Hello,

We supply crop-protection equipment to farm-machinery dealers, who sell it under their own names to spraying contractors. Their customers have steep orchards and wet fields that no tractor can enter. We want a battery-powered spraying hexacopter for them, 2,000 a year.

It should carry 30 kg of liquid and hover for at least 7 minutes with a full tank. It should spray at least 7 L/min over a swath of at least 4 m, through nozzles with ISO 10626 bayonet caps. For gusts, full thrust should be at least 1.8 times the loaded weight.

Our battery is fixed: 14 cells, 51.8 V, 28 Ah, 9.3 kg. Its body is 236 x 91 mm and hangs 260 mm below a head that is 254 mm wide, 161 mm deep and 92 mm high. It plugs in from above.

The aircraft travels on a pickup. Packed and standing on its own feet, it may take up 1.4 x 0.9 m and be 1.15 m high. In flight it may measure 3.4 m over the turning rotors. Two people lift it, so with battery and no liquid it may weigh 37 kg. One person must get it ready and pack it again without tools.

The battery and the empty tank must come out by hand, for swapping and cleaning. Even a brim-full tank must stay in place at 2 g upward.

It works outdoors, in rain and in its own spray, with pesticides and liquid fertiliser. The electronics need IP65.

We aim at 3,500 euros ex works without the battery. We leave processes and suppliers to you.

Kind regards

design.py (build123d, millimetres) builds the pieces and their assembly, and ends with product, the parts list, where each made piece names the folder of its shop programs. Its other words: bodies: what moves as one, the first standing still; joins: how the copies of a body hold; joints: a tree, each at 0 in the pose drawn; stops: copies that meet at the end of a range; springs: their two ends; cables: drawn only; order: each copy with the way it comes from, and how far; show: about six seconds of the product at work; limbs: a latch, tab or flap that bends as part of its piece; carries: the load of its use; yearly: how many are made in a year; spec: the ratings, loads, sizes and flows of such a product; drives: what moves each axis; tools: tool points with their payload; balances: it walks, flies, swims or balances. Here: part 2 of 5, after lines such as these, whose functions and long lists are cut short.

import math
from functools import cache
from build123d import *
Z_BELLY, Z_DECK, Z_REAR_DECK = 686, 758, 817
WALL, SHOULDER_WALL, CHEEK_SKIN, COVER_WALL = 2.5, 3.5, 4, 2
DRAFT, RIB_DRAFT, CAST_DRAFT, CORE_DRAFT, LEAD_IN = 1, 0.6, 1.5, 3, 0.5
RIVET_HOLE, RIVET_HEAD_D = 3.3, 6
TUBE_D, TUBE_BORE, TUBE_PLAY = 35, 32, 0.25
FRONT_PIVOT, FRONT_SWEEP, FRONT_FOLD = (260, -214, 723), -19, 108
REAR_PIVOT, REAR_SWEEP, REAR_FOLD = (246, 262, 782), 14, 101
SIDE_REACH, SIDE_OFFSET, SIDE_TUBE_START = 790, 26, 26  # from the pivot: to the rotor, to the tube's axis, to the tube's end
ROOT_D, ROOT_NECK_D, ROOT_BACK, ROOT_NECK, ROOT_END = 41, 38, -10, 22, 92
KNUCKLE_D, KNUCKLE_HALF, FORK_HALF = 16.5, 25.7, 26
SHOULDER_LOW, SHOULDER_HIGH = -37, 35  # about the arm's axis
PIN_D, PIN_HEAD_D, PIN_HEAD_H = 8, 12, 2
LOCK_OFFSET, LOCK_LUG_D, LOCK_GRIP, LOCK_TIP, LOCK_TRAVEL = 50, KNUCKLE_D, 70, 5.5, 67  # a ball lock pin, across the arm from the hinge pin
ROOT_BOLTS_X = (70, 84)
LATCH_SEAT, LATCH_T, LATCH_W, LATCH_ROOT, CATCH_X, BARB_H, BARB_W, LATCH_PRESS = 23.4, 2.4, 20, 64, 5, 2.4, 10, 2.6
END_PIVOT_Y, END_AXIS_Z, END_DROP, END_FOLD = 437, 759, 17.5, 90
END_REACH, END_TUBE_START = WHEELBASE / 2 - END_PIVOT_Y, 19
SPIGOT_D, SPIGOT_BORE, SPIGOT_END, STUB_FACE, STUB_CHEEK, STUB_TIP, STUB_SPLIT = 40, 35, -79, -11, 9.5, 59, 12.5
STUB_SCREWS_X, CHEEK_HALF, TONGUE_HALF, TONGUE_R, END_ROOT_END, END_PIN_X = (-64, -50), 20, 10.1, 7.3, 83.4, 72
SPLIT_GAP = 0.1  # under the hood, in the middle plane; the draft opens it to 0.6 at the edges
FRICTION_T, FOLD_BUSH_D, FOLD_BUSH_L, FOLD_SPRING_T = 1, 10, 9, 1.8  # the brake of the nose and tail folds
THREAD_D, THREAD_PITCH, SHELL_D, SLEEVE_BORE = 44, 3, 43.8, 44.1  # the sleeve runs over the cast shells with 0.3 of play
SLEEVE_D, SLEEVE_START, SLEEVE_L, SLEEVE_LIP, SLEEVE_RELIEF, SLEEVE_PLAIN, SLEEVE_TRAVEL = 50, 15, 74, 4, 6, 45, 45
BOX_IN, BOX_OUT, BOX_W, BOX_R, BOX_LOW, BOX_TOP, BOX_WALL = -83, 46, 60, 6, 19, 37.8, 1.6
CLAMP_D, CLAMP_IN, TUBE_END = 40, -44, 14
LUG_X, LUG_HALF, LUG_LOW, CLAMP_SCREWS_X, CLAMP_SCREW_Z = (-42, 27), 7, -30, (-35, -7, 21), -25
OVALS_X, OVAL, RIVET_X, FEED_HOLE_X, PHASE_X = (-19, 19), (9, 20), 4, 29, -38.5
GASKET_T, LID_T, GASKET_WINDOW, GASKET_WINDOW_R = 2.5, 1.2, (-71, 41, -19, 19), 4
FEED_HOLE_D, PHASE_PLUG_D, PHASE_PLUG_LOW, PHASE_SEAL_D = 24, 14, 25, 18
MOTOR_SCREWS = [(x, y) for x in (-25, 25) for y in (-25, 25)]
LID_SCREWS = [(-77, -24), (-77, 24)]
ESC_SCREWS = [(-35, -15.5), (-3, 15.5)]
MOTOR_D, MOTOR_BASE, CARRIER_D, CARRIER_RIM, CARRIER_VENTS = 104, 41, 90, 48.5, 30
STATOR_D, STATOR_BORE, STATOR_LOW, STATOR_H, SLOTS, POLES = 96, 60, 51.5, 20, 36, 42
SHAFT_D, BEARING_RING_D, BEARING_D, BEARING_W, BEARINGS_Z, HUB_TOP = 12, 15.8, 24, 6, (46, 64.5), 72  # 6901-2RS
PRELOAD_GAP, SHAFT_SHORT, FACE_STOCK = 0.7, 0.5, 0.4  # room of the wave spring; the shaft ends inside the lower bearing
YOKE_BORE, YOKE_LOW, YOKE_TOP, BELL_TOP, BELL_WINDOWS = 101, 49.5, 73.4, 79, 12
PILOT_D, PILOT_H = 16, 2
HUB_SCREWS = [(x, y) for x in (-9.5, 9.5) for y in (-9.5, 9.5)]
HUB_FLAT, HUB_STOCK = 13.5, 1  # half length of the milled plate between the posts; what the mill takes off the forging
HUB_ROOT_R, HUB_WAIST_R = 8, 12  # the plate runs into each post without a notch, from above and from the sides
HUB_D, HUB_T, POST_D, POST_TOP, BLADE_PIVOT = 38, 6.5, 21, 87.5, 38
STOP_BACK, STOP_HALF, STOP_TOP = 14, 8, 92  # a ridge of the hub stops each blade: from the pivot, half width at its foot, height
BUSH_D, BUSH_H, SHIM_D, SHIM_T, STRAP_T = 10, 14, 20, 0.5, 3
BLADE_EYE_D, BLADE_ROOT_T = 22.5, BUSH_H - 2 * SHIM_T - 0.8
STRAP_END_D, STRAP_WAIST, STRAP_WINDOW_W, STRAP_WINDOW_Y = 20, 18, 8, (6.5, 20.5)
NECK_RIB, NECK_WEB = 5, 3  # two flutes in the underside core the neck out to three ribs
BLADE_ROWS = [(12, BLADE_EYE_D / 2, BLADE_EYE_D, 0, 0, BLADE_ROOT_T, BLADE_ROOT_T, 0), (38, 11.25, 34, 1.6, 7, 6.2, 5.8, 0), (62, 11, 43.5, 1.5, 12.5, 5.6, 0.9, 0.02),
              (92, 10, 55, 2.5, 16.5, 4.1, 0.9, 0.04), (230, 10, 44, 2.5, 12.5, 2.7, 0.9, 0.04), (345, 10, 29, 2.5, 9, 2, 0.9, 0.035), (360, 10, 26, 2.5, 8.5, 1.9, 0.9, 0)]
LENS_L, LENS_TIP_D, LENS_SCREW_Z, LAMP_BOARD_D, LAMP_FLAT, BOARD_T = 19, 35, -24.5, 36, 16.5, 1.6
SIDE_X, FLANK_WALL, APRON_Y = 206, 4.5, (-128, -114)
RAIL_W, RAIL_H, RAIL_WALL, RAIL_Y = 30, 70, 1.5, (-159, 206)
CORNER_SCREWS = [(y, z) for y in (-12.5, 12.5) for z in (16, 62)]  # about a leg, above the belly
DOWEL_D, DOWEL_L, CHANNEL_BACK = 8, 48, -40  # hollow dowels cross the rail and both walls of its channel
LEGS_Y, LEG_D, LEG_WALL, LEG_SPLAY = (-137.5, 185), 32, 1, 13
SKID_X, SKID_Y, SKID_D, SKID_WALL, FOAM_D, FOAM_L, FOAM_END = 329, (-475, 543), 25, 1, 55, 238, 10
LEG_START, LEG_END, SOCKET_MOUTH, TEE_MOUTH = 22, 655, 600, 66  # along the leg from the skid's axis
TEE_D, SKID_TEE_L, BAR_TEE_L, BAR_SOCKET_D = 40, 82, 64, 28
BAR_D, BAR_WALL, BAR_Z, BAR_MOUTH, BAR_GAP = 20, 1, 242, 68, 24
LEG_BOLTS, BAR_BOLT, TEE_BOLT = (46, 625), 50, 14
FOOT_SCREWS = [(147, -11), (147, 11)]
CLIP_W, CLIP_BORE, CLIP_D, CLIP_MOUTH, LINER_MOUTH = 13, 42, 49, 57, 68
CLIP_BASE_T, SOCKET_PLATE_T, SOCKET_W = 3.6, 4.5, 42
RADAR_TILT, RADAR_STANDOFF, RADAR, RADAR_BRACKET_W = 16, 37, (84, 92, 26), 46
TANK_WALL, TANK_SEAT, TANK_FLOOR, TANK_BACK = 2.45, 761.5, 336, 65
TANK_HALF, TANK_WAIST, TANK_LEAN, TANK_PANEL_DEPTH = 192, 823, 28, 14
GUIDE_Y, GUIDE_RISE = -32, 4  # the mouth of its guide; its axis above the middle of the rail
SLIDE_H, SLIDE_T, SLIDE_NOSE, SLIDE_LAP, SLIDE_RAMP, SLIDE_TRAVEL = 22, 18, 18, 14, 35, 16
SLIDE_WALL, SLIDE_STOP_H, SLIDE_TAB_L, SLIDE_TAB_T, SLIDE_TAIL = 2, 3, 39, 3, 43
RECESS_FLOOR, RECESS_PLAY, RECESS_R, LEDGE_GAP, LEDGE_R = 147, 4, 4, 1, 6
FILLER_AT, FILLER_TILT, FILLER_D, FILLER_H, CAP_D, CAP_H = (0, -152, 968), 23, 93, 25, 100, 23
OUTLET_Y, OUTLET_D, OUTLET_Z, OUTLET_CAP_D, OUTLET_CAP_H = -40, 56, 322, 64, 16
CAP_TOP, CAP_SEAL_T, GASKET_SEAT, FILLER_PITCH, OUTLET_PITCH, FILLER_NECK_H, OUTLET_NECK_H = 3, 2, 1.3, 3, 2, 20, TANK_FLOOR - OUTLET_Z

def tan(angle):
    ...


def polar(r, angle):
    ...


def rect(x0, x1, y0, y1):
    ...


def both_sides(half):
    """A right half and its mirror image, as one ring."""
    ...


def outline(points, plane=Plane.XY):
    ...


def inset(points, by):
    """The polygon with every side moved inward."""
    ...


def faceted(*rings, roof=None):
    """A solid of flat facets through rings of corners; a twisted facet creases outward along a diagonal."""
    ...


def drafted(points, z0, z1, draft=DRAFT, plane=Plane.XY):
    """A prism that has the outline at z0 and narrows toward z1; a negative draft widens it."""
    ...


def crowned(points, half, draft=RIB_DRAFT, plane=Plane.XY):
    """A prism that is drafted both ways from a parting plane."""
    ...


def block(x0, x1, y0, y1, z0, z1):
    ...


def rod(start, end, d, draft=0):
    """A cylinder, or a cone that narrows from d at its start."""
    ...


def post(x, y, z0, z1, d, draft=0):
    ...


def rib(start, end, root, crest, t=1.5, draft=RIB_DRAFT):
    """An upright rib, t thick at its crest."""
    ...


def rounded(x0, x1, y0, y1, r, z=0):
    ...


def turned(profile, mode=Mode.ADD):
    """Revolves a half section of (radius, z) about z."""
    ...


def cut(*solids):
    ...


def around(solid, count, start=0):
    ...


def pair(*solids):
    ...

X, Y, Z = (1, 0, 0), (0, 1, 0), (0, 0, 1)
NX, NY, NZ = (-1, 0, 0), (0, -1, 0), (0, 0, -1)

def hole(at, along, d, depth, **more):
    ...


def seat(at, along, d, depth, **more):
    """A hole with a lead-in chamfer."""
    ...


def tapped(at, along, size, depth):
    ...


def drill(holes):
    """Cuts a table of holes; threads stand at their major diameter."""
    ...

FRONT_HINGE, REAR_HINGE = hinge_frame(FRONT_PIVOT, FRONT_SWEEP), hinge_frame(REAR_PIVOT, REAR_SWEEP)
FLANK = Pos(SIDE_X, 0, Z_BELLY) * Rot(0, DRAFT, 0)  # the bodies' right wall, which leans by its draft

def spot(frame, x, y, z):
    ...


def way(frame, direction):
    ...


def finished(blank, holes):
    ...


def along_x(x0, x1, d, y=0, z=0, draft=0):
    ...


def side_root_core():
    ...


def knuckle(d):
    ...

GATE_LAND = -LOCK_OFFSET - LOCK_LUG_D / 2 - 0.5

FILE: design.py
@cache
def side_root_casting():
    with BuildPart() as root:
        add([along_x(ROOT_NECK, ROOT_END, ROOT_D, -SIDE_OFFSET), along_x(ROOT_NECK, ROOT_NECK - 1, ROOT_D, -SIDE_OFFSET, 0, 70), along_x(ROOT_BACK, ROOT_NECK, ROOT_NECK_D, -SIDE_OFFSET)])
        add([knuckle(KNUCKLE_D), Pos(0, -LOCK_OFFSET, 0) * knuckle(LOCK_LUG_D)])
        # struts take the arm's bending moment to both knuckles
        taper = Solid.extrude(outline([(0, -25), (36, -13), (36, 13), (0, 25)], Plane.XZ.offset(60)), (0, 90, 0))
        add([crowned(rect(-4.5, -1, -LOCK_OFFSET, 0), 18.8, CAST_DRAFT), crowned([(2, -2.6), (32, -14.4), (34, -9.4), (4, 2.4)], 25, CAST_DRAFT) & taper])
        add(crowned([(2, -48), (32, -37.6), (33.5, -41.6), (3.5, -52)], 25, CAST_DRAFT) & taper)
        add([crowned([(-2, 0), (-2, -12), (28, -10)], 3, CAST_DRAFT), crowned([(0, -42), (0, GATE_LAND), (12, GATE_LAND), (42, -44)], 1.5, CAST_DRAFT)])
        add(crowned(rect(LATCH_ROOT, ROOT_END - 2, -SIDE_OFFSET - 4.7, -SIDE_OFFSET + 4.7), LATCH_SEAT, CAST_DRAFT))
        cut(side_root_core(), *[post(0, y, side * KNUCKLE_HALF, 0, PIN_D - 0.2, 2) for side in (1, -1) for y in (0, -LOCK_OFFSET)])
    return root.part


SIDE_ROOT_HOLES = [seat((ROOT_END, -SIDE_OFFSET, 0), NX, TUBE_D + TUBE_PLAY, ROOT_END - SIDE_TUBE_START),
                   *[seat((0, y, KNUCKLE_HALF), NZ, PIN_D - 0.1, 2 * KNUCKLE_HALF + 2, ream=PIN_D + play) for y, play in ((0, 0.1), (-LOCK_OFFSET, 0.13))],
                   *[hole((x, -SIDE_OFFSET, LATCH_SEAT), NZ, 4.2, 2 * LATCH_SEAT + 1) for x in ROOT_BOLTS_X]]


def make_side_root():
    """Socket of a side arm, with a knuckle for the hinge pin and one for the lock pin; turned over, it serves the other side."""
    return finished(side_root_casting(), SIDE_ROOT_HOLES)


LATCH_HEAD = LATCH_SEAT + LATCH_T
LATCH_TOP = LATCH_HEAD + BARB_H
LATCH_HOLES = [hole((x, 0, LATCH_TOP), NZ, 4.2, LATCH_TOP - LATCH_SEAT + 1) for x in ROOT_BOLTS_X]


def latch_moulding():
    """A cranked leaf, whose barb springs up into the window of the fork. It holds the arm while the lock pin goes in, and is the second lock in flight."""
    under, face = LATCH_TOP - LATCH_T, CATCH_X - 0.1
    side = [(ROOT_END - 2, LATCH_SEAT), (ROOT_END - 2, LATCH_TOP), (16, LATCH_TOP), (13, LATCH_HEAD), (-3, LATCH_HEAD), (-6, LATCH_HEAD - 1), (-6, LATCH_SEAT),
            (face - 2, LATCH_HEAD - 3.8), (15, LATCH_HEAD - 4.2), (26, under), (LATCH_ROOT - 2, under), (LATCH_ROOT, LATCH_SEAT)]
    with BuildPart() as latch:
        add(crowned(side, LATCH_W / 2, RIB_DRAFT, Plane.XZ))
        add(crowned([(face, LATCH_HEAD - 1), (face, LATCH_TOP), (face - 2.4, LATCH_TOP), (-4.5, LATCH_HEAD - 1)], BARB_W / 2, RIB_DRAFT, Plane.XZ))
    return latch.part


def make_latch():
    return finished(latch_moulding(), LATCH_HOLES)


PIN_GROOVE_D, PIN_GROOVE_W, PIN_GRIP = 7, 0.95, SHOULDER_HIGH - SHOULDER_LOW + 0.2
PIN_L, PIN_R = PIN_GRIP + PIN_GROOVE_W + 2, PIN_D / 2 - 0.025
PIN_PROFILE = [(0, PIN_HEAD_H), (PIN_HEAD_D / 2, PIN_HEAD_H), (PIN_HEAD_D / 2, 0), (PIN_R, 0), (PIN_R, 0.6 - PIN_L), (PIN_R - 0.6, -PIN_L), (0, -PIN_L)]


def make_hinge_pin():
    with BuildPart() as pin:
        turned(PIN_PROFILE)
        turned(rect(PIN_GROOVE_D / 2, PIN_D, -PIN_GRIP - PIN_GROOVE_W, -PIN_GRIP), Mode.SUBTRACT)
    return pin.part


def stub_bore():
    """A keel along its floor takes the threads of the two screws."""
    keel = drafted(both_sides([(9, -4), (4.5, 5.5)]), SPIGOT_END - 1, STUB_CHEEK + 3, -1.1, Plane.YZ)
    return along_x(SPIGOT_END - 1, STUB_CHEEK + 2, SPIGOT_BORE, 0, END_DROP, 1.1) - keel


def stub_channel():
    """The room under the stub's hood, into which the arm swings up."""
    r = TUBE_D / 2 + 0.2
    skirt = [(-r + 0.02, END_DROP + 0.8), (-r - 1.5, -12), (r + 1.5, -12), (r - 0.02, END_DROP + 0.8)]
    hood = along_x(0, STUB_TIP + 1, 2 * r, 0, END_DROP) + Solid.extrude(outline(skirt, Plane.YZ), (STUB_TIP + 1, 0, 0))
    hood &= drafted(rect(STUB_CHEEK, 2 * STUB_TIP, -30, 30), -12, 40, CAST_DRAFT)
    return hood + drafted(rect(-TONGUE_R - 0.05, 20, 0.15 - TONGUE_HALF - FRICTION_T, TONGUE_HALF + FRICTION_T - 0.15), TONGUE_R + 1, -12, -DRAFT)


def end_root_room():
    """The arm root's share of the closed joint. Under thrust its ring butts on the tip of the stub's hood, and its half shell stays clear of the hood's edges."""
    side = [(SLEEVE_START - 2, -10), (END_ROOT_END + 2, -10), (END_ROOT_END + 2, 45), (STUB_TIP, 45), (STUB_TIP, STUB_SPLIT - SPLIT_GAP), (SLEEVE_START - 2, STUB_SPLIT - SPLIT_GAP)]
    return crowned(side, 25, CAST_DRAFT, Plane.XZ)


@cache
def stub_casting():
    half = SHELL_D / 2
    side = [(STUB_FACE, END_DROP), (STUB_FACE + 0.5, -9), (3, -9), (STUB_CHEEK - 1, -3), (STUB_CHEEK - 0.5, STUB_SPLIT), (STUB_TIP + 1, STUB_SPLIT), (STUB_TIP + 1, 45), (STUB_FACE + 0.5, 45)]
    with BuildPart() as stub:
        add([along_x(STUB_FACE, STUB_TIP + 1, 2 * half, 0, END_DROP), drafted(rect(-20, STUB_CHEEK - 0.2, -CHEEK_HALF, CHEEK_HALF), END_DROP, -10, CAST_DRAFT)])
        extrude(outline(side, Plane.XZ), 30, both=True, mode=Mode.INTERSECT)
        for x in (34, 42, 50):
            revolve(outline([(x - 2, half + 0.1), (x - 1, half - 1), (x + 1, half - 1), (x + 2, half + 0.1)], Plane.XY.offset(END_DROP)), Axis((0, 0, END_DROP), X), mode=Mode.SUBTRACT)
        revolve(outline([(STUB_FACE + 1, 0), (STUB_FACE + 1, SPIGOT_D / 2), (SPIGOT_END + 2, SPIGOT_D / 2), (SPIGOT_END, SPIGOT_D / 2 - 0.7), (SPIGOT_END, 0)], Plane.XY.offset(END_DROP)), Axis((0, 0, END_DROP), X))
        cut(stub_bore(), stub_channel(), end_root_room())
        cut(*[drafted(rect(x - 1.4, x + 1.4, side * 18, side * 25), END_DROP + 6, 45, -CORE_DRAFT) for x in (-6, 0, 6) for side in (1, -1)])
    return stub.part


END_PIN_D = 6
STUB_HOLES = [hole((0, -THREAD_D / 2, 0), Y, END_PIN_D - 0.2, THREAD_D + 2, ream=END_PIN_D + 0.03), hole((0, -THREAD_D / 2, 0), Y, FOLD_BUSH_D - 0.2, 14, ream=FOLD_BUSH_D + 0.1),
              *[tapped((x, 0, END_DROP - SPIGOT_D / 2), Z, 5, 11) for x in STUB_SCREWS_X]]


def make_stub():
    return finished(stub_casting(), STUB_HOLES)


def end_root_core():
    return along_x(END_ROOT_END + 1, END_TUBE_START + 0.5, TUBE_D, 0, END_DROP, 1.25) + along_x(END_TUBE_START + 0.5, END_TUBE_START - 3.5, TUBE_BORE - 0.5, 0, END_DROP, 3)


@cache
def end_root_casting():
    neck = [(0, -TONGUE_R), (SLEEVE_START - 2.5, -TONGUE_R), (SLEEVE_START, -3), (SLEEVE_START, STUB_SPLIT - 0.5), (SLEEVE_START - 2.5, STUB_SPLIT - 0.5), polar(TONGUE_R, 105)]
    with BuildPart() as root:
        add([along_x(0, END_ROOT_END, SHELL_D, 0, END_DROP), along_x(STUB_TIP + 2, END_ROOT_END, THREAD_D + 0.5, 0, END_DROP)])
        add(end_root_room(), mode=Mode.INTERSECT)
        add([crowned(neck, TONGUE_HALF, CAST_DRAFT, Plane.XZ), *[rod((0, 0, 0), (0, side * TONGUE_HALF, 0), 2 * TONGUE_R + 0.02, CAST_DRAFT) for side in (1, -1)]])
        cut(end_root_core(), *[drafted([(6.5, -3.3), (11, -3.3), (11, 7.2), (6.5, 5.8)], side * (TONGUE_HALF + 0.1), side * 2, 3.5, Plane.XZ) for side in (1, -1)])
        cut(*[rod((0, side * TONGUE_HALF, 0), (0, 0, 0), END_PIN_D - 0.3, CORE_DRAFT) for side in (1, -1)])
    return root.part


END_ROOT_HOLES = [seat((END_ROOT_END, 0, END_DROP), NX, TUBE_D + TUBE_PLAY, END_ROOT_END - END_TUBE_START), seat((0, -TONGUE_HALF, 0), Y, END_PIN_D - 0.1, 2 * TONGUE_HALF + 2, ream=END_PIN_D + 0.1),
                  hole((END_PIN_X, -THREAD_D / 2, END_DROP), Y, 3.8, THREAD_D + 1, ream=3.97)]


def make_end_root():
    with BuildPart() as root:
        add(end_root_casting())
        revolve(outline(rect(STUB_TIP, END_ROOT_END, THREAD_D / 2, THREAD_D), Plane.XY.offset(END_DROP)), Axis((0, 0, END_DROP), X), mode=Mode.SUBTRACT)
        drill(END_ROOT_HOLES)
    return root.part


SLEEVE_LIP_D, SLEEVE_KNURL = TUBE_D + 0.6, (22, 62)


def make_lock_sleeve():
    """Screws over the closed joint (M44 x 3) until its lip squeezes the O-ring."""
    r, bore, lip = SLEEVE_D / 2 - 0.25, THREAD_D / 2, SLEEVE_L - SLEEVE_LIP
    with BuildPart() as sleeve:
        turned([(bore, SLEEVE_PLAIN), (SLEEVE_BORE / 2, SLEEVE_PLAIN), (SLEEVE_BORE / 2, 0.6), (SLEEVE_BORE / 2 + 0.6, 0), (r - 0.5, 0), (r, 0.5), (r, SLEEVE_L - 1.5), (r - 1.5, SLEEVE_L), (SLEEVE_LIP_D / 2, SLEEVE_L), (SLEEVE_LIP_D / 2, lip), (bore, lip)])
    return sleeve.part


def arm_tube(start, holes):
    """Origin under the rotor."""
    with BuildPart() as tube:
        with BuildSketch(Plane.YZ.offset(start)):
            Circle(TUBE_D / 2)
            Circle(TUBE_BORE / 2, mode=Mode.SUBTRACT)
        extrude(amount=TUBE_END - start)
        chamfer(tube.edges().filter_by(GeomType.CIRCLE).group_by(SortBy.RADIUS)[-1], LEAD_IN)
        drill([hole((RIVET_X, TUBE_D / 2, 0), NY, RIVET_HOLE, 4), *holes])
    return tube.part


def make_side_tube():
    return arm_tube(SIDE_TUBE_START - SIDE_REACH, [hole((x - SIDE_REACH, 0, TUBE_D / 2), NZ, 4.2, TUBE_D + 1) for x in ROOT_BOLTS_X])


def make_end_tube():
    return arm_tube(END_TUBE_START - END_REACH, [hole((END_PIN_X - END_REACH, TUBE_D / 2, 0), NY, 4, TUBE_D + 1)])


# ---------------------------------------------------------------- motor pod and propeller
BOX_FLOOR, LID_SEAT = BOX_LOW + BOX_WALL, MOTOR_BASE - LID_T
LID_PADS = [*[(at, 6.8) for at in MOTOR_SCREWS], *[(at, 5) for at in LID_SCREWS]]  # the screws clamp metal, and the gasket is squeezed 20%


def mount_cores():
    """The tube's side and the lamp's side of the clamp's bore, as cast."""
    return along_x(CLAMP_IN - 1, TUBE_END, TUBE_D - 0.7, draft=1.25), along_x(BOX_OUT + 1, TUBE_END, 33.4, draft=1.8)


def mount_pockets():
    """Lighten the lugs between the clamp screws"""
    return [drafted(rect(a + 4.5, b - 4.5, LUG_LOW + 1.8, -21.5), side * (LUG_HALF + 0.1), side * 3.4, 6, Plane.XZ) for a, b in zip(CLAMP_SCREWS_X, CLAMP_SCREWS_X[1:]) for side in (1, -1)]


def mount_ovals():
    ellipse = lambda x, y, less: Wire([Edge.make_ellipse(OVAL[1] / 2 - less, OVAL[0] / 2 - less, Plane((x, y, 0), x_dir=Z, z_dir=Y))])
    return [Solid.make_loft([ellipse(x, side * 22, 0), ellipse(x, side * 10, 0.7)]) for x in OVALS_X for side in (1, -1)]

@cache
def mount_casting():
    r = CLAMP_D / 2
    with BuildPart() as mount:
        extrude(rounded(BOX_IN, BOX_OUT + 0.6, -BOX_W / 2, BOX_W / 2, BOX_R, BOX_TOP), BOX_LOW - BOX_TOP, taper=CAST_DRAFT)
        with BuildSketch(Plane.YZ.offset(CLAMP_IN)):
            with BuildLine():
                edge = CenterArc((0, 0), r, 180 + CAST_DRAFT, 180 - 2 * CAST_DRAFT)
                top = r + BOX_FLOOR * tan(CAST_DRAFT)
                Polyline(edge @ 1, (top, BOX_FLOOR), (-top, BOX_FLOOR), edge @ 0)
            make_face()
        extrude(amount=BOX_OUT - CLAMP_IN)
        extrude(outline([(LUG_X[0], -15), (LUG_X[0] + 1, LUG_LOW + 3), (LUG_X[0] + 3, LUG_LOW), (LUG_X[1] - 2, LUG_LOW), (LUG_X[1] - 0.5, LUG_LOW + 3), (LUG_X[1], -15)], Plane.XZ), LUG_HALF, both=True)
        add(drafted(rect(BOX_OUT - 10, BOX_OUT + 1, -3.8, 3.8), -18, LENS_SCREW_Z - 3.5, 2))
        split(bisect_by=Plane.YZ.offset(BOX_OUT), keep=Keep.BOTTOM)
        room = Solid.extrude_taper(-rounded(BOX_IN + BOX_WALL, BOX_OUT - BOX_WALL, BOX_WALL - BOX_W / 2, BOX_W / 2 - BOX_WALL, BOX_R - BOX_WALL, BOX_TOP), (0, 0, BOX_FLOOR - BOX_TOP), 2.3)
        cut(room.cut(*[post(x, y, BOX_TOP + 1, BOX_LOW, 7, -2.3) for x, y in MOTOR_SCREWS], *[post(x - 1, y * 1.04, BOX_TOP + 1, BOX_LOW, 8, -2.3) for x, y in LID_SCREWS]))
        grooves = [drafted(rect(CLAMP_IN + 3, BOX_OUT - 3.5, side * 13.5, side * 18.7), BOX_FLOOR + 0.5, 13.5, CORE_DRAFT) for side in (1, -1)]
        cut(*[part for groove in grooves for part in groove.cut(*[post(x, y, BOX_FLOOR + 1, 13, 7.5, -CORE_DRAFT) for x, y in ESC_SCREWS]).solids()])
        add([post(*at, BOX_TOP - 0.5, LID_SEAT, d, 4) for at, d in LID_PADS])
        for core in (*mount_cores(), *mount_ovals(), *mount_pockets(), drafted(rect(CLAMP_IN - 3, LUG_X[1] + 4, -1.6, 1.6), LUG_LOW - 0.1, -14, 2.6)):
            cut(core)
    return mount.part


MOUNT_HOLES = [seat((CLAMP_IN, 0, 0), X, TUBE_D + TUBE_PLAY, TUBE_END - CLAMP_IN), *[hole((x, y, LID_SEAT), NZ, 4.3, LID_SEAT - BOX_LOW + 1) for x, y in MOTOR_SCREWS],
               *[tapped((x, y, LID_SEAT), NZ, 3, 8) for x, y in LID_SCREWS], *[tapped((x, y, BOX_FLOOR), NZ, 3, 6) for x, y in ESC_SCREWS],
               hole((FEED_HOLE_X, 0, BOX_FLOOR), NZ, FEED_HOLE_D, 11), hole((RIVET_X, CLAMP_D / 2, 0), NY, RIVET_HOLE, 5), hole((35, CLAMP_D / 2, -2), NY, 3, 6), hole((35, -CLAMP_D / 2, -2), Y, 3, 6),
               *[hole((x, -LUG_HALF, CLAMP_SCREW_Z), Y, 3.4, LUG_HALF - 0.5) for x in CLAMP_SCREWS_X], *[tapped((x, LUG_HALF, CLAMP_SCREW_Z), NY, 3, LUG_HALF) for x in CLAMP_SCREWS_X],
               tapped((BOX_OUT, 0, LENS_SCREW_Z), NX, 3, 6)]


def make_motor_mount():
    """Slit tube clamp, and the box of the speed controller."""
    return finished(mount_casting(), MOUNT_HOLES)


LID_HOLES = [*[(at, 4.5) for at in MOTOR_SCREWS], *[(at, 3.4) for at in LID_SCREWS], ((PHASE_X, 0), PHASE_SEAL_D)]


def lid_sketch(holes):
    with BuildSketch() as lid:
        add(rounded(BOX_IN, BOX_OUT, -BOX_W / 2, BOX_W / 2, BOX_R))
        for at, d in holes:
            with Locations(at):
                Circle(d / 2, mode=Mode.SUBTRACT)
    return lid.sketch


def make_mount_lid():
    with BuildPart() as lid:
        extrude(lid_sketch(LID_HOLES), LID_T)
    return lid.part


def make_lid_gasket():
    with BuildPart() as gasket:
        extrude(lid_sketch(LID_PADS), GASKET_T)
        extrude(rounded(*GASKET_WINDOW, GASKET_WINDOW_R), GASKET_T, mode=Mode.SUBTRACT)
    return gasket.part


CARRIER_FLOOR, CARRIER_BOSS, STATOR_SEAT_D, STATOR_TOP = MOTOR_BASE + 1.8, 48.5, STATOR_BORE - 0.06, STATOR_LOW + STATOR_H
# The lower bearing is pressed and bonded (M7) under the hub's shoulder and takes the thrust; the upper one slides (H7) on a wave spring, which preloads both with 40 N
BEARING_TOP, BEARING_LIP_D, BEARING_SEATS_D = BEARINGS_Z[1] + BEARING_W, 21, (BEARING_D - 0.01, BEARING_D + 0.01)
LIP_LOW, LIP_TOP = BEARINGS_Z[0] + BEARING_W, BEARINGS_Z[1] - PRELOAD_GAP


def carrier_vents():
    return around(drafted(rect(CARRIER_D / 2 - 1, MOTOR_D / 2 + 0.5, -2.4, 2.4), CARRIER_FLOOR + 1.3, CARRIER_RIM + 1, -6), CARRIER_VENTS, 180 / CARRIER_VENTS)


@cache
def carrier_casting():
    r, rim, ring = CARRIER_D / 2, MOTOR_D / 2 - 0.5, STATOR_BORE / 2
    with BuildPart() as carrier:
        turned([(11.7, MOTOR_BASE), (r, MOTOR_BASE), (rim, CARRIER_RIM - 1.5), (rim, CARRIER_RIM), (rim - 2, CARRIER_RIM), (r - 1, CARRIER_FLOOR),
                (ring + 2, CARRIER_FLOOR), (ring + 1.5, STATOR_LOW + 0.4), (ring + 0.8, STATOR_LOW + 0.4), (ring + 0.35, STATOR_TOP), (ring - 1.6, STATOR_TOP), (ring - 2.5, CARRIER_FLOOR),
                (15.2, CARRIER_FLOOR), (14.2, HUB_TOP), (11.7, HUB_TOP), (11.3, LIP_TOP + FACE_STOCK), (10.25, LIP_TOP + FACE_STOCK),
                (9.9, (LIP_LOW + LIP_TOP) / 2), (10.25, LIP_LOW - FACE_STOCK), (11.2, LIP_LOW - FACE_STOCK)])
        add(around(rib((13.5, 0), (ring - 1, 0), CARRIER_FLOOR - 1, 62, 1.4, 2.2), 4))
        add([post(x, y, CARRIER_BOSS, CARRIER_FLOOR - 1, 8, -CORE_DRAFT) for x, y in MOTOR_SCREWS])
        cut(*carrier_vents())
    return carrier.part


CARRIER_HOLES = [*[tapped((x, y, MOTOR_BASE), Z, 4, CARRIER_BOSS - MOTOR_BASE + 1.5) for x, y in MOTOR_SCREWS], hole((PHASE_X, 0, MOTOR_BASE), Z, PHASE_PLUG_D - 2, 3)]
CARRIER_BORE = [(BEARING_D / 2 + 0.4, MOTOR_BASE), (BEARING_SEATS_D[0] / 2, MOTOR_BASE + 0.4), (BEARING_SEATS_D[0] / 2, LIP_LOW), (BEARING_LIP_D / 2, LIP_LOW), (BEARING_LIP_D / 2, LIP_TOP + 1)]
CARRIER_TOP_BORE = [(BEARING_D / 2 + 0.4, HUB_TOP), (BEARING_SEATS_D[1] / 2, HUB_TOP - 0.4), (BEARING_SEATS_D[1] / 2, LIP_TOP), (BEARING_LIP_D / 2 - 0.5, LIP_TOP)]
CARRIER_SEAT = [(STATOR_SEAT_D / 2 - 0.5, STATOR_TOP), (STATOR_SEAT_D / 2, STATOR_TOP - 0.5), (STATOR_SEAT_D / 2, STATOR_LOW), (STATOR_BORE / 2 + 2.5, STATOR_LOW)]


def make_stator_carrier():
    with BuildPart() as carrier:
        add(carrier_casting())
        for bore in (CARRIER_BORE, CARRIER_TOP_BORE):
            turned([(0, bore[0][1]), *bore, (0, bore[-1][1])], Mode.SUBTRACT)
        turned([*CARRIER_SEAT, (CARRIER_SEAT[-1][0], STATOR_TOP)], Mode.SUBTRACT)
        drill(CARRIER_HOLES)
    return carrier.part


BELL_PAD_D, BELL_BOSS, BELL_SPIGOT_D, BELL_LOW = HUB_D + 2, 73.5, YOKE_BORE - 0.06, YOKE_TOP - 1.8
BELL_SEAT = [(BELL_SPIGOT_D / 2 - 0.3, BELL_LOW), (BELL_SPIGOT_D / 2, BELL_LOW + 0.3), (BELL_SPIGOT_D / 2, YOKE_TOP), (MOTOR_D / 2 + 1, YOKE_TOP)]


def bell_windows():
    return around(drafted(rect(MOTOR_D / 2 - 6, MOTOR_D / 2 + 2, -4, 4), BELL_TOP - 2.4, BELL_LOW - 1, -4), BELL_WINDOWS)


@cache
def bell_casting():
    r, roof = MOTOR_D / 2, BELL_TOP - 2
    with BuildPart() as bell:
        turned([(5.2, BELL_TOP + FACE_STOCK), (BELL_PAD_D / 2 - 1, BELL_TOP + FACE_STOCK), (BELL_PAD_D / 2 - 0.4, BELL_TOP - 0.3), (r - 1.2, BELL_TOP - 0.3), (r - 0.25, BELL_TOP - 1.2), (r, BELL_LOW), (r - 3, BELL_LOW), (r - 3.5, roof), (19, roof), (18, BELL_BOSS), (8, BELL_BOSS),
                (7.8, BEARING_TOP - FACE_STOCK), (5.7, BEARING_TOP - FACE_STOCK)])
        add(around(rib((17, 0), (r - 2.5, 0), roof + 0.5, BELL_BOSS + 1.2, 1.5, 6), BELL_WINDOWS, 180 / BELL_WINDOWS))
        cut(*bell_windows())
    return bell.part


BELL_HOLES = [tapped((x, y, BELL_TOP), NZ, 4, BELL_TOP - BELL_BOSS + 1.5) for x, y in HUB_SCREWS]
BELL_BORE = SHAFT_D - 0.03


def make_rotor_bell():
    with BuildPart() as bell:
        add(bell_casting())
        turned([*BELL_SEAT, (BELL_SEAT[-1][0], BELL_LOW)], Mode.SUBTRACT)
        cut(post(0, 0, BELL_TOP, BELL_TOP + 1, BELL_PAD_D), post(0, 0, BEARING_TOP, BEARING_TOP - 1, BELL_PAD_D))
        drill([hole((0, 0, BELL_TOP), NZ, BELL_BORE, 12), *BELL_HOLES])
    return bell.part


SHAFT_END = BEARINGS_Z[0] + SHAFT_SHORT
SHAFT_SCREW = tapped((0, 0, SHAFT_END), Z, 5, 11)
SHAFT_PROFILE = [(SHAFT_D / 2 - 0.4, SHAFT_END), (SHAFT_D / 2, SHAFT_END + 0.6), (SHAFT_D / 2, BELL_TOP), (PILOT_D / 2 - 0.02, BELL_TOP), (PILOT_D / 2 - 0.02, BELL_TOP + PILOT_H)]


def make_rotor_shaft():
    """Its head carries the thrust and centres the hub."""
    with BuildPart() as shaft:
        turned([(0, SHAFT_END), *SHAFT_PROFILE, (0, BELL_TOP + PILOT_H)])
        drill([SHAFT_SCREW])
    return shaft.part


SPACER = (12.5, 15.5, BEARINGS_Z[1] - LIP_LOW)


def make_bearing_spacer():
    """Lies between the inner rings, so that the shaft's screw clamps them and the bell without loading the balls."""
    return ring(*SPACER)


def hub_forging():
    underside = Plane.XY.offset(BELL_TOP - HUB_STOCK)
    with BuildPart() as hub:
        with BuildSketch(underside):
            Circle(HUB_D / 2)
            Rectangle(2 * STOP_HALF, 2 * (BLADE_PIVOT - STOP_BACK + 1.5))
            fillet(vertices().filter_by(lambda corner: HUB_FLAT < abs(corner.Y) < HUB_D / 2), HUB_WAIST_R)
        extrude(amount=STOP_TOP - BELL_TOP + 2 * HUB_STOCK, taper=CORE_DRAFT)
        cut(drafted(rect(-HUB_D, HUB_D, -HUB_FLAT - 1.5, HUB_FLAT + 1.5), BELL_TOP + HUB_T + HUB_STOCK, STOP_TOP + 2 * HUB_STOCK, -5))
        add(drafted(rect(-STOP_HALF, STOP_HALF, 8 - BLADE_PIVOT, BLADE_PIVOT - 8), BELL_TOP - HUB_STOCK, BELL_TOP + HUB_T + HUB_STOCK, CORE_DRAFT))
        with BuildSketch(underside):
            with Locations((0, BLADE_PIVOT - 3.5), (0, 3.5 - BLADE_PIVOT)):
                SlotCenterToCenter(7, POST_D, rotation=90)
        extrude(amount=POST_TOP - BELL_TOP + 2 * HUB_STOCK, taper=CORE_DRAFT)
    return hub.part


HUB_PILOT = hole((0, 0, BELL_TOP), Z, PILOT_D - 0.25, HUB_T + 1.5, ream=PILOT_D)
HUB_HOLES = [HUB_PILOT, *[hole((x, y, BELL_TOP), Z, 4.3, HUB_T + 1) for x, y in HUB_SCREWS], *[tapped((0, side * BLADE_PIVOT, BELL_TOP), Z, 5, POST_TOP - BELL_TOP + 2.5) for side in (1, -1)]]


def make_propeller_hub():
    with BuildPart() as hub:
        add(hub_forging())
        add(block(-60, 60, -60, 60, BELL_TOP, STOP_TOP), mode=Mode.INTERSECT)
        with BuildSketch(Plane.YZ):
            with Locations((0, BELL_TOP + HUB_T)):
                RectangleRounded(2 * (HUB_FLAT + HUB_ROOT_R), 3 * HUB_ROOT_R, HUB_ROOT_R, align=(Align.CENTER, Align.MIN))
        extrude(amount=HUB_D, both=True, mode=Mode.SUBTRACT)
        cut(*around(block(-HUB_D, HUB_D, BLADE_PIVOT - STOP_BACK, 60, POST_TOP, STOP_TOP), 2))
        drill(HUB_HOLES)
    return hub.part


STRAP_QUARTER = [(STRAP_WAIST / 2, BLADE_PIVOT - 9, 6), (STRAP_END_D / 2, BLADE_PIVOT - 5, 6), (STRAP_END_D / 2, BLADE_PIVOT + STRAP_END_D / 2, 9.5)]
STRAP_OUTLINE = [(sx * x, sy * y, r) for sx, sy in ((1, 1), (-1, 1), (-1, -1), (1, -1)) for x, y, r in STRAP_QUARTER[::sx * sy]]


def make_blade_strap():
    """Two round pads, tied by a frame with two windows."""
    with BuildPart() as strap:
        with BuildSketch() as face:
            Polygon(*[corner[:2] for corner in STRAP_OUTLINE], align=None)
            for x, y, r in STRAP_OUTLINE:
                fillet(face.vertices().sort_by_distance((x, y, 0))[0], r)
            with Locations(*[(0, side * sum(STRAP_WINDOW_Y) / 2) for side in (1, -1)]):
                SlotCenterToCenter(STRAP_WINDOW_Y[1] - STRAP_WINDOW_Y[0], STRAP_WINDOW_W, rotation=90, mode=Mode.SUBTRACT)
            with Locations((0, BLADE_PIVOT), (0, -BLADE_PIVOT)):
                Circle(5.3 / 2, mode=Mode.SUBTRACT)
        extrude(amount=STRAP_T)
    return strap.part


def blade_plane(row, hand):
    """At a section's leading edge: x runs back along the chord."""
    x, lead, chord, height, pitch, *_ = row
    back, fall = polar(1, pitch)
    return Plane((x, hand * lead, height), x_dir=(0, -hand * back, -fall), z_dir=(-hand, 0, 0))


def neck_flutes(hand, skin):
    """Their floors follow the blade's smooth back."""
    rows, flutes = [(0, *BLADE_ROWS[0][1:]), *BLADE_ROWS[:2]], []
    for edge in (1, -1):
        across = lambda row, by: (row[0], hand * (row[1] - row[2] / 2 + edge * by))
        shape = [*[across(row, NECK_RIB / 2) for row in rows], *[across(row, row[2] / 2 - NECK_RIB) for row in rows[::-1]]]
        flute = drafted(shape, -BLADE_ROOT_T / 2, BLADE_ROOT_T / 2) - post(0, 0, -BLADE_ROOT_T, BLADE_ROOT_T, BUSH_D + 4, -DRAFT)
        flutes.append(flute & Pos(0, 0, -NECK_WEB) * skin)
    return flutes


def blade(hand):
    """Lies along x from its pivot; hand 1 turns anticlockwise, seen from above. The thick eye runs out into the aerofoil without a step."""
    sections = []
    for row in BLADE_ROWS:
        chord, e = row[2], row[6] / 2
        swell, hollow, lean = row[5] - row[6], row[7] * chord / 0.75, e * tan(DRAFT)
        edges = [*Wire.make_polygon([(lean, -e), (0, 0), (lean, e)], close=False).edges(),
                 Edge.make_bezier((lean, e), (0.1 * chord, e + 1.45 * swell + 0.9 * hollow), (0.55 * chord, e + 1.2 * swell + hollow), (chord - lean, e)),
                 *Wire.make_polygon([(chord - lean, e), (chord, 0), (chord - lean, -e)], close=False).edges(),
                 Edge.make_bezier((chord - lean, -e), (0.65 * chord, hollow - e), (0.3 * chord, hollow - e), (lean, -e))]
        sections.append(blade_plane(row, hand) * Face(Wire(edges)))
    with BuildPart() as piece:
        loft(sections, ruled=True)
        for z in (-BLADE_ROOT_T / 2, 0, BLADE_ROOT_T / 2):
            r = BLADE_EYE_D / 2 - abs(z) * tan(DRAFT)
            with BuildSketch(Plane.XY.offset(z)):
                with BuildLine():
                    CenterArc((0, 0), r, 90, 180)
                    Polyline((0, -r), (BLADE_ROWS[0][0], -r), (BLADE_ROWS[0][0], r), (0, r))
                make_face()
        loft(ruled=True)
        cut(*[post(0, 0, 0, side * BLADE_ROOT_T, BUSH_D + 0.2, -RIB_DRAFT) for side in (1, -1)], *neck_flutes(hand, piece.part))
    return piece.part


def make_blade_ccw():
    return blade(1)


def make_blade_cw():
    return blade(-1)


LENS_LUG = 7


def make_lamp_lens():
    """Axis z, outboard; the lug points to -y."""
    r, tip, w = CLAMP_D / 2, LENS_TIP_D / 2, 2
    with BuildPart() as lens:
        turned([(0, 0), (r, 0), (r - 0.2, 8), (tip, LENS_L), (0, LENS_L)])
        fillet(lens.edges().sort_by(Axis.Z)[-1], 4)
        add([post(0, LENS_SCREW_Z, 0, LENS_LUG, 7, DRAFT), drafted(rect(-1.5, 1.5, LENS_SCREW_Z, -19), 0, LENS_LUG)])
        turned([(0, 0), (LAMP_BOARD_D / 2 + 0.25, 0), (LAMP_BOARD_D / 2 + 0.2, BOARD_T), (r - 3, BOARD_T), (r - 3.2, 10), (tip - w - 0.5, LENS_L - w - 1.5), (tip - 4.5, LENS_L - w), (0, LENS_L - w)], Mode.SUBTRACT)
        add([drafted(rect(x - 0.6, x + 0.6, LAMP_FLAT + 0.15, LAMP_BOARD_D / 2), 0, 12, -DRAFT) for x in (-5, 5)])  # these key the board by its flat
        turned([(7, LENS_L), (8, LENS_L - 0.6), (9, LENS_L)], Mode.SUBTRACT)
        cut(post(0, LENS_SCREW_Z, 0, LENS_LUG, 3.5, DRAFT))
    return lens.part


def make_lamp_board():
    with BuildPart() as board:
        with BuildSketch():
            Circle(LAMP_BOARD_D / 2)
            split(bisect_by=Plane.XZ.offset(-LAMP_FLAT))
        extrude(amount=BOARD_T)
    return board.part


# ---------------------------------------------------------------- landing gear and arm clips
SKID_Z, BOLT_SEAT = FOAM_D / 2, TEE_D / 2 + 0.5
SPLAY = Rot(0, -LEG_SPLAY, 0)
LEG = Pos(SKID_X, 0, SKID_Z) * SPLAY  # z runs up the leg
BAR_X, BAR_STATION = SKID_X - (BAR_Z - SKID_Z) * tan(LEG_SPLAY), (BAR_Z - SKID_Z) / polar(1, LEG_SPLAY)[0]
LEG_FIT, BAR_FIT, TEE_GAP = LEG_D + 0.25, BAR_D + 0.2, 0.4


def cross_hole(x, z, half):
    return hole((x, -half, z), Y, 4.2, 2 * half + 1)


def bolt_bosses(x, z, half):
    return [rod((x, side * half, z), (x, side * (half - 4), z), 9.5, -5) for side in (1, -1)]


LEG_HOLES = [hole((-LEG_D / 2, 0, LEG_BOLTS[0]), X, 4.2, LEG_D + 1), *[cross_hole(0, s, LEG_D / 2) for s in (LEG_BOLTS[1], BAR_STATION + TEE_BOLT)]]
BAR_HOLES = [*[cross_hole(side * (BAR_X - BAR_BOLT), 0, BAR_D / 2) for side in (1, -1)],
             *[hole((x, *polar(BAR_D / 2, RADAR_TILT)), (0, *polar(-1, RADAR_TILT)), RIVET_HOLE, 3) for x in (-8, 8)]]
SKID_HOLES = [hole((-SKID_D / 2, y, 0), X, 4.2, SKID_D + 1) for y in LEGS_Y]


def plain_tube(plane, start, end, d, wall, holes=()):
    with BuildPart() as tube:
        with BuildSketch(plane.offset(start)):
            Circle(d / 2)
            Circle(d / 2 - wall, mode=Mode.SUBTRACT)
        extrude(amount=end - start)
        if holes:
            drill(holes)
    return tube.part


def make_leg():
    return plain_tube(Plane.XY, LEG_START, LEG_END, LEG_D, LEG_WALL, LEG_HOLES)


def make_skid():
    return plain_tube(Plane.ZX, SKID_Y[0] + FOAM_END, SKID_Y[1] - FOAM_END, SKID_D, SKID_WALL, SKID_HOLES)


def make_crossbar():
    return plain_tube(Plane.YZ, BAR_GAP - BAR_X, BAR_X - BAR_GAP, BAR_D, BAR_WALL, BAR_HOLES)


def make_skid_sleeve():
    with BuildPart() as sleeve:
        turned(rect(0, FOAM_D / 2, 0, FOAM_L))
        fillet(sleeve.edges().sort_by(Axis.Z)[-1], 3)
        cut(post(0, 0, 0, FOAM_L - FOAM_END, SKID_D - 0.6))
    return sleeve.part


def make_skid_tee_half():
    """Two of these ribbed shells clamp a leg to its skid."""
    half, across = SKID_TEE_L / 2, Plane.YZ
    along_skid = lambda d: rod((0, -half, 0), (0, half, 0), d)
    ribs = [drafted(rect(y - t, y + t, -21, 21), 0, 22, -DRAFT, across) for y, t in ((-half, 3), (-20, 1), (20, 1), (half, 3))]
    ledge = drafted(rect(-17, 17, LEG_START - 2.6, LEG_START - 0.2), 0, 18, -RIB_DRAFT, across)
    with BuildPart() as tee:
        add([along_skid(TEE_D), post(0, 0, 0, TEE_MOUTH, TEE_D - 1), *[along_x(BOLT_SEAT, BOLT_SEAT - 4, 9.5, 0, z, -5) for z in (0, LEG_BOLTS[0])]])
        add(drafted(rect(-half, half, -30, TEE_MOUTH), TEE_GAP, 30, DRAFT, across), mode=Mode.INTERSECT)
        cut(*(along_skid(TEE_D - 6) + post(0, 0, 0, TEE_MOUTH + 1, LEG_D)).cut(*ribs, ledge, along_x(10, TEE_D / 2, 10, draft=-DRAFT)).solids())
        cut(along_skid(SKID_D), *[along_x(10, BOLT_SEAT, 4.3, 0, z, -DRAFT) for z in (0, LEG_BOLTS[0])])
    return tee.part


BAR_TEE_ENDS = (10 - BAR_TEE_L / 2, 10 + BAR_TEE_L / 2)


def bar_tee_skin():
    """The half that lies toward -y."""
    sleeve = post(0, 0, -50, 50, TEE_D - 1) & drafted(rect(-30, 30, *BAR_TEE_ENDS), TEE_GAP, 30, DRAFT, Plane.XZ)
    socket = along_x(-BAR_MOUTH - 1, 0, BAR_SOCKET_D) & drafted(rect(-BAR_MOUTH, 10, -30, 30), TEE_GAP, 30, DRAFT, Plane.XZ)
    return SPLAY * sleeve + socket


def make_right_tee_half():
    bolts = [(*spot(SPLAY, 0, 0, TEE_BOLT)[::2], BOLT_SEAT), (-BAR_BOLT, 0, BAR_SOCKET_D / 2 + 0.5)]
    with BuildPart() as tee:
        add([bar_tee_skin(), *[bolt_bosses(*bolt)[1] for bolt in bolts]])
        cut(SPLAY * post(0, 0, -50, 50, LEG_D), along_x(-BAR_MOUTH - 1, 0, BAR_D), *[rod((x, -5, z), (x, -half, z), 4.3, -DRAFT) for x, z, half in bolts])
    return tee.part


def make_left_tee_half():
    with BuildPart() as tee:
        mirror(make_right_tee_half(), Plane.XZ)
    return tee.part


def leg_socket_cores():
    return LEG * post(0, 0, SOCKET_MOUTH - 1, LEG_END, LEG_FIT - 0.3, RIB_DRAFT), LEG * post(0, 0, LEG_END, LEG_END + 35, LEG_D - 3, -DRAFT)


def body_corner():
    """The room that a body takes above a leg socket."""
    return FLANK * block(-150, 0, -100, 100, -10, 150) & block(0, 300, -100, 100, Z_BELLY, 900)


@cache
def leg_socket_moulding():
    under = Z_BELLY - SOCKET_PLATE_T
    angle = [(140, under), (SIDE_X + 8, under), (SIDE_X + 8, Z_DECK), (202, Z_DECK), (202, Z_BELLY + 2), (140 - (SOCKET_PLATE_T + 2) * tan(LEG_SPLAY), Z_BELLY + 2)]
    with BuildPart() as socket:
        add([crowned(angle, SOCKET_W / 2, RIB_DRAFT, Plane.XZ), LEG * post(0, 0, SOCKET_MOUTH, LEG_END + 30, TEE_D)])
        add([crowned([(141, under + 1), (141, under - 2), (172, 635), (205, 640), (207, under + 1)], 2, DRAFT, Plane.XZ), *[LEG * boss for boss in bolt_bosses(0, LEG_BOLTS[1], BOLT_SEAT)]])
        cut(body_corner(), FLANK * block(SOCKET_PLATE_T, 20, -30, 30, -14, 90), *leg_socket_cores())
    return socket.part


LEG_SOCKET_HOLES = [seat(spot(LEG, 0, 0, SOCKET_MOUTH), way(LEG, Z), LEG_FIT, LEG_END - SOCKET_MOUTH), cross_hole(*spot(LEG, 0, 0, LEG_BOLTS[1])[::2], BOLT_SEAT),
                    *[hole(spot(FLANK, SOCKET_PLATE_T, y, z), way(FLANK, NX), DOWEL_D + 0.3, SOCKET_PLATE_T + 1) for y, z in CORNER_SCREWS],
                    *[hole((x, y, Z_BELLY), NZ, 4.5, SOCKET_PLATE_T + 1) for x, y in FOOT_SCREWS]]


def make_leg_socket():
    return finished(leg_socket_moulding(), LEG_SOCKET_HOLES)


def clip_centre(hinge, fold, y):
    """Where the folded arm passes a leg, as x and z on the flank."""
    folded = hinge * Rot(0, 0, fold)
    start, along = Vector(spot(folded, 0, -SIDE_OFFSET, 0)), Vector(way(folded, X))
    return spot(FLANK.inverse(), *(start + along * ((y - start.Y) / along.Y)))[::2]


HIGH_CLIP, LOW_CLIP = clip_centre(REAR_HINGE, REAR_FOLD, LEGS_Y[0]), clip_centre(FRONT_HINGE, FRONT_FOLD, LEGS_Y[1])
CLIP_FACE = SOCKET_PLATE_T + CLIP_BASE_T
CLIP_HOLES = [hole((SOCKET_PLATE_T, y, z), X, DOWEL_D + 0.3, CLIP_BASE_T + 1) for y, z in CORNER_SCREWS]


@cache
def clip_moulding(centre):
    x, z = centre
    arm = [(3, 43), (x - 5, z - 11), (x - 5, z + 11), (3, 66)]
    with BuildPart() as clip:
        add(crowned(arm, CLIP_W / 2, DRAFT, Plane.XZ))
        cut(*[drafted(inset(arm, 3), side * CLIP_W / 2, side * 1.5, DRAFT, Plane.XZ) for side in (1, -1)])
        add(crowned(rect(0, CLIP_FACE, 8, 70), SOCKET_W / 2 - 1, RIB_DRAFT, Plane.XZ))
        add([rod((x, 0, z), (x, side * CLIP_W / 2, z), CLIP_D, DRAFT) for side in (1, -1)])
        cut(*[rod((x, 0, z), (x, side * CLIP_W, z), CLIP_BORE, -DRAFT) for side in (1, -1)])
        mouth = [(x, z), *[(x + u, z + v) for u, v in (polar(70, -CLIP_MOUTH), polar(70, CLIP_MOUTH))]]
        cut(crowned(mouth, CLIP_W, -DRAFT, Plane.XZ), block(-1, SOCKET_PLATE_T, -30, 30, 0, 80))
    return clip.part


def make_high_clip():
    return finished(clip_moulding(HIGH_CLIP), CLIP_HOLES)


def make_low_clip():
    return finished(clip_moulding(LOW_CLIP), CLIP_HOLES)


def make_clip_liner():
    """The tube passes the clip's jaws and squeezes each rubber lip by 1.3."""
    with BuildPart() as liner:
        with BuildSketch():
            Circle(CLIP_BORE / 2)
            Circle(TUBE_D / 2, mode=Mode.SUBTRACT)
            Polygon((0, 0), polar(70, -LINER_MOUTH), polar(70, LINER_MOUTH), align=None, mode=Mode.SUBTRACT)
        extrude(amount=CLIP_W)
    return liner.part


RADAR_SCREWS_Y = (-20, 55)
RADAR_WEB = [(0, -11), (RADAR_STANDOFF - 2.5, -11), (RADAR_STANDOFF - 2.5, -26), (RADAR_STANDOFF, -26), (RADAR_STANDOFF, 61), (RADAR_STANDOFF - 2.5, 61), (RADAR_STANDOFF - 2.5, 48), (0, 10)]
RADAR_VOID = [(9, -9), (RADAR_STANDOFF - 2.5, -9), (RADAR_STANDOFF - 2.5, 45), (4.5, 12), (12.5, 6), (12.5, -4)]
RADAR_RING_D = BAR_FIT + 4.4
RADAR_BRACKET_HOLES = [*[hole((RADAR_STANDOFF, y, 0), NX, 4.5, 4) for y in RADAR_SCREWS_Y], *[hole((-RADAR_RING_D / 2, 0, z), X, RIVET_HOLE, 4) for z in (-8, 8)]]


def make_radar_bracket():
    with BuildPart() as bracket:
        with BuildSketch():
            Polygon(*RADAR_WEB, align=None)
            Polygon(*RADAR_VOID, align=None, mode=Mode.SUBTRACT)
            Circle(RADAR_RING_D / 2)
            Circle(BAR_FIT / 2, mode=Mode.SUBTRACT)
        extrude(amount=RADAR_BRACKET_W / 2, both=True)
        drill(RADAR_BRACKET_HOLES)
    return bracket.part


# ---------------------------------------------------------------- tank and drop bars
def tank_flank(y, z, sunk=0):
    return TANK_HALF - sunk - (z - TANK_WAIST) * tan(TANK_LEAN), y, z


# Parts of the tank: outline from the side (y, z), right half from the front (x, z), edge radius, and facets that trim it
TANK_SUMP = (rect(-124, TANK_BACK - 2, TANK_FLOOR - 4, 800), [(136, TANK_FLOOR), (136, 799)], 22, [])
TANK_HIPS = (rect(-108, TANK_BACK - 12, 660, 790), [(115, 665), (168, 700), (168, 789)], 8, [])
TANK_HEAD = ([(-148, TANK_SEAT), (TANK_BACK, TANK_SEAT), (TANK_BACK, 1061), (-193, 951.5), (-208.5, 907)], [(TANK_HALF, 700), (TANK_HALF, TANK_WAIST), tank_flank(0, 1030)[::2]], 7,
             [[(128, -208.5, 907), tank_flank(-191, 910), (TANK_HALF, -149, TANK_WAIST)], [(103, -193, 951.5), (85, -97, 992.25), tank_flank(-180, 945)]])
TANK_NAPE = [(-140, 1035), (-62, 957), (70, 957), (70, 1035)]
TANK_HEEL = [(40, 969), (82, 928), (82, 969)]
TANK_PANEL, PANEL_BEVEL = [(110, 853), (-128, 853), (-156, 918), (-22, 1020), (110, 1020)], 18  # rim of the sunk panel
HANDLE_Y, HANDLE_Z, HANDLE_W, HANDLE_T = (-102, 61), (915, 1030), 32, 19
FILLER = Pos(FILLER_AT) * Rot(FILLER_TILT, 0, 0)
FILLER_BORE, OUTLET_BORE, FILLER_SEAT = 72, 40, FILLER_H - FILLER_NECK_H
FILLER_OPENING, OUTLET_OPENING = FILLER_BORE + 4, OUTLET_BORE + 4
GUIDE_AT = spot(FLANK, -FLANK_WALL - RAIL_W, GUIDE_Y, WALL + RAIL_H / 2 + GUIDE_RISE)


def lobe(side, front, r, facets, wall, dents=()):
    with BuildPart() as part:
        extrude(outline(inset(side, wall), Plane.YZ), 250, both=True)
        extrude(outline(inset(both_sides(front), wall), Plane.XZ), 250, both=True, mode=Mode.INTERSECT)
        for a, b, c in facets:
            normal = (Vector(b) - Vector(a)).cross(Vector(c) - Vector(a))
            for way_x in (1, -1):
                split(bisect_by=Plane((way_x * a[0], *a[1:]), z_dir=(way_x, normal.Y / normal.X, normal.Z / normal.X)).offset(-wall), keep=Keep.BOTTOM)
        for dent in dents:
            cut(dent)
        fillet(part.edges(), r - wall)
    return part.part


def tank_panel(wall):
    rim, floor = ([Vector(tank_flank(y, z, sunk)) for y, z in ring] for ring, sunk in ((TANK_PANEL, 0), (inset(TANK_PANEL, PANEL_BEVEL), TANK_PANEL_DEPTH)))
    with BuildPart() as panel:
        add(faceted([2 * a - b for a, b in zip(rim, floor)], floor))
        if wall:
            offset(amount=wall, kind=Kind.INTERSECTION)
    return panel.part

def tank_hips(wall):
    """Each hip has a channel that passes the latch's guide, and ahead of it the ledge that the latch holds down"""
    ledge = GUIDE_AT[2] - SLIDE_H / 2 - LEDGE_GAP
    front, edge, back = GUIDE_Y - SLIDE_NOSE - RECESS_PLAY - RECESS_R, GUIDE_Y - SLIDE_NOSE + SLIDE_LAP, GUIDE_Y + SLIDE_TAIL + SLIDE_TRAVEL + RECESS_PLAY / 2
    side = [(front, TANK_WAIST), (front, ledge), (edge, ledge), (edge, TANK_FLOOR), (back, TANK_FLOOR), (back, TANK_WAIST)]
    with BuildPart() as recess:
        add(drafted(inset(side, -wall), GUIDE_AT[0], RECESS_FLOOR - wall, DRAFT, Plane.YZ))
        nook, lip = recess.edges().filter_by_position(Axis.Z, ledge - 5, ledge + 5).group_by(Axis.X)[1].sort_by(Axis.Y)
        fillet(lip, LEDGE_R + 0.5 - wall)
        fillet(nook, RECESS_R + wall)
        fillet(recess.edges().group_by(Axis.X)[0], RECESS_R + wall)
    blank, recesses = lobe(*TANK_HIPS, wall), pair(recess.part)
    with BuildPart() as hips:
        add(blank)
        cut(*recesses)
        fillet(new_edges(blank, *recesses, combined=hips.part), LEDGE_R - wall)
    return hips.part


@cache
def tank_skin(wall=0):
    (y0, y1), (z0, z1) = HANDLE_Y, HANDLE_Z
    with BuildPart() as handle:
        with BuildSketch(Plane.YZ):
            add(rounded(y0 + wall, y1 - wall, z0 + wall, z1 - wall, 26 - wall))
            add(rounded(y0 + HANDLE_T - wall, y1 - HANDLE_T + wall, z0 + HANDLE_T - wall, z1 - HANDLE_T + wall, 7 + wall), mode=Mode.SUBTRACT)
        extrude(amount=HANDLE_W / 2 - wall, both=True)
        fillet(handle.edges().filter_by(Axis.X, reverse=True), 7 - wall)
    notches = [Solid.extrude(outline(inset(side, -wall), Plane.YZ.offset(-250)), (500, 0, 0)) for side in (TANK_NAPE, TANK_HEEL)]
    head = lobe(*TANK_HEAD, wall, [*pair(tank_panel(wall)), *notches])
    with BuildPart() as boss:
        turned(rect(0, FILLER_D / 2 + 0.5 - wall, wall - 45, FILLER_SEAT - wall))
        fillet(boss.edges().sort_by(Axis.Z)[-1], 6 - wall)
    parts = [head, lobe(*TANK_SUMP, wall) + tank_hips(wall), handle.part, FILLER * boss.part]
    with BuildPart() as skin:
        add(parts)
        seams = new_edges(*parts, combined=skin.part)
        fillet(seams.filter_by_position(Axis.Z, 0, TANK_WAIST), 3 + 1.2 * wall)
        if wall:  # the melt rounds the wall where handle and filler meet the head
            fillet(seams.filter_by_position(Axis.Z, TANK_WAIST, z1), wall)
    return skin.part


def make_tank():
    with BuildPart() as tank:
        add(tank_skin())
        cut(tank_skin(TANK_WALL), FILLER * post(0, 0, FILLER_SEAT - 5, FILLER_H, FILLER_OPENING), post(0, OUTLET_Y, OUTLET_Z, TANK_FLOOR + 5, OUTLET_OPENING))
    return tank.part


def neck(d, height, bore, opening):
    """A threaded ring, spin-welded onto the tank; its spigot centres it in the opening."""
    # the moulds form no threads and the tank swings in no lathe, so the necks are pieces of their own
    with BuildPart() as piece:
        turned([(bore / 2, -TANK_WALL), (opening / 2 - 0.1, -TANK_WALL), (opening / 2 - 0.1, 0), (d / 2, 0), (d / 2, height), (bore / 2, height)])
    return piece.part


def make_filler_neck():
    return neck(FILLER_D, FILLER_NECK_H, FILLER_BORE, FILLER_OPENING)


def make_outlet_neck():
    return neck(OUTLET_D, OUTLET_NECK_H, OUTLET_BORE, OUTLET_OPENING)


def minor(d, pitch):
    return round(d - 1.0825 * pitch, 2)


def cap_moulding(d, height, thread, pitch, grips):
    """Its rim stands on z = 0."""
    bore = minor(thread, pitch) / 2  # the mould has no unscrewing core, so the thread is cut afterwards
    with BuildPart() as cap:
        turned([(0, height), (d / 2 - 2, height), (d / 2 - 1.4, height - 0.6), (d / 2 - 1, 0), (bore - 0.1, 0), (bore - 0.4, height - CAP_TOP), (0, height - CAP_TOP)])
        add(around(drafted(rect(d / 2 - 2.5, d / 2 + 0.2, -2, 2), 0, height - 1.5), grips))
    return cap.part


VENT_D, BARB_D, SWITCH_D, SWITCH_AT, PORT_SEAL_T, PORT_SEAT = 12, 14, 6, (14.5, 0), 1, 0.8


def filler_cap_moulding():
    tab = rect(-CAP_D / 2 - 6, -CAP_D / 2 + 4.6, -13, 13)
    with BuildPart() as cap:
        add([cap_moulding(CAP_D, CAP_H, FILLER_D, FILLER_PITCH, 12), drafted(tab, 0, CAP_H + 1)])
        cut(drafted(rect(-CAP_D / 2 - 4, -CAP_D / 2 + 1.5, -11, 11), 0, CAP_H - 2))
        add([*around(rib((20, 0), (44, 0), CAP_H - 1, CAP_H + 0.8, 1.5, 10), 6, 30), drafted(rect(-CAP_D / 2, -19, -8, 8), CAP_H - 1, CAP_H + 1)])
    return cap.part


def outlet_cap_moulding():
    return cap_moulding(OUTLET_CAP_D, OUTLET_CAP_H, OUTLET_D, OUTLET_PITCH, 8)


def cap_port(at, height, d):
    return hole((*at, height + 0.5), NZ, d + (0.25 if d > 13 else 0.2), CAP_TOP + 2)


FILLER_GASKET_D, OUTLET_GASKET_D = minor(FILLER_D, FILLER_PITCH) - 0.8, minor(OUTLET_D, OUTLET_PITCH) - 0.8
FILLER_CAP_HOLES = [cap_port((0, 0), CAP_H, VENT_D)]
OUTLET_CAP_HOLES = [cap_port((0, 0), OUTLET_CAP_H, BARB_D), cap_port(SWITCH_AT, OUTLET_CAP_H, SWITCH_D)]


def screw_cap(moulding, height, thread, holes):
    with BuildPart() as cap:
        add(moulding)
        cut(post(0, 0, 0, height - CAP_TOP - GASKET_SEAT, thread))
        drill(holes)
    return cap.part


def make_filler_cap():
    return screw_cap(filler_cap_moulding(), CAP_H, FILLER_D, FILLER_CAP_HOLES)
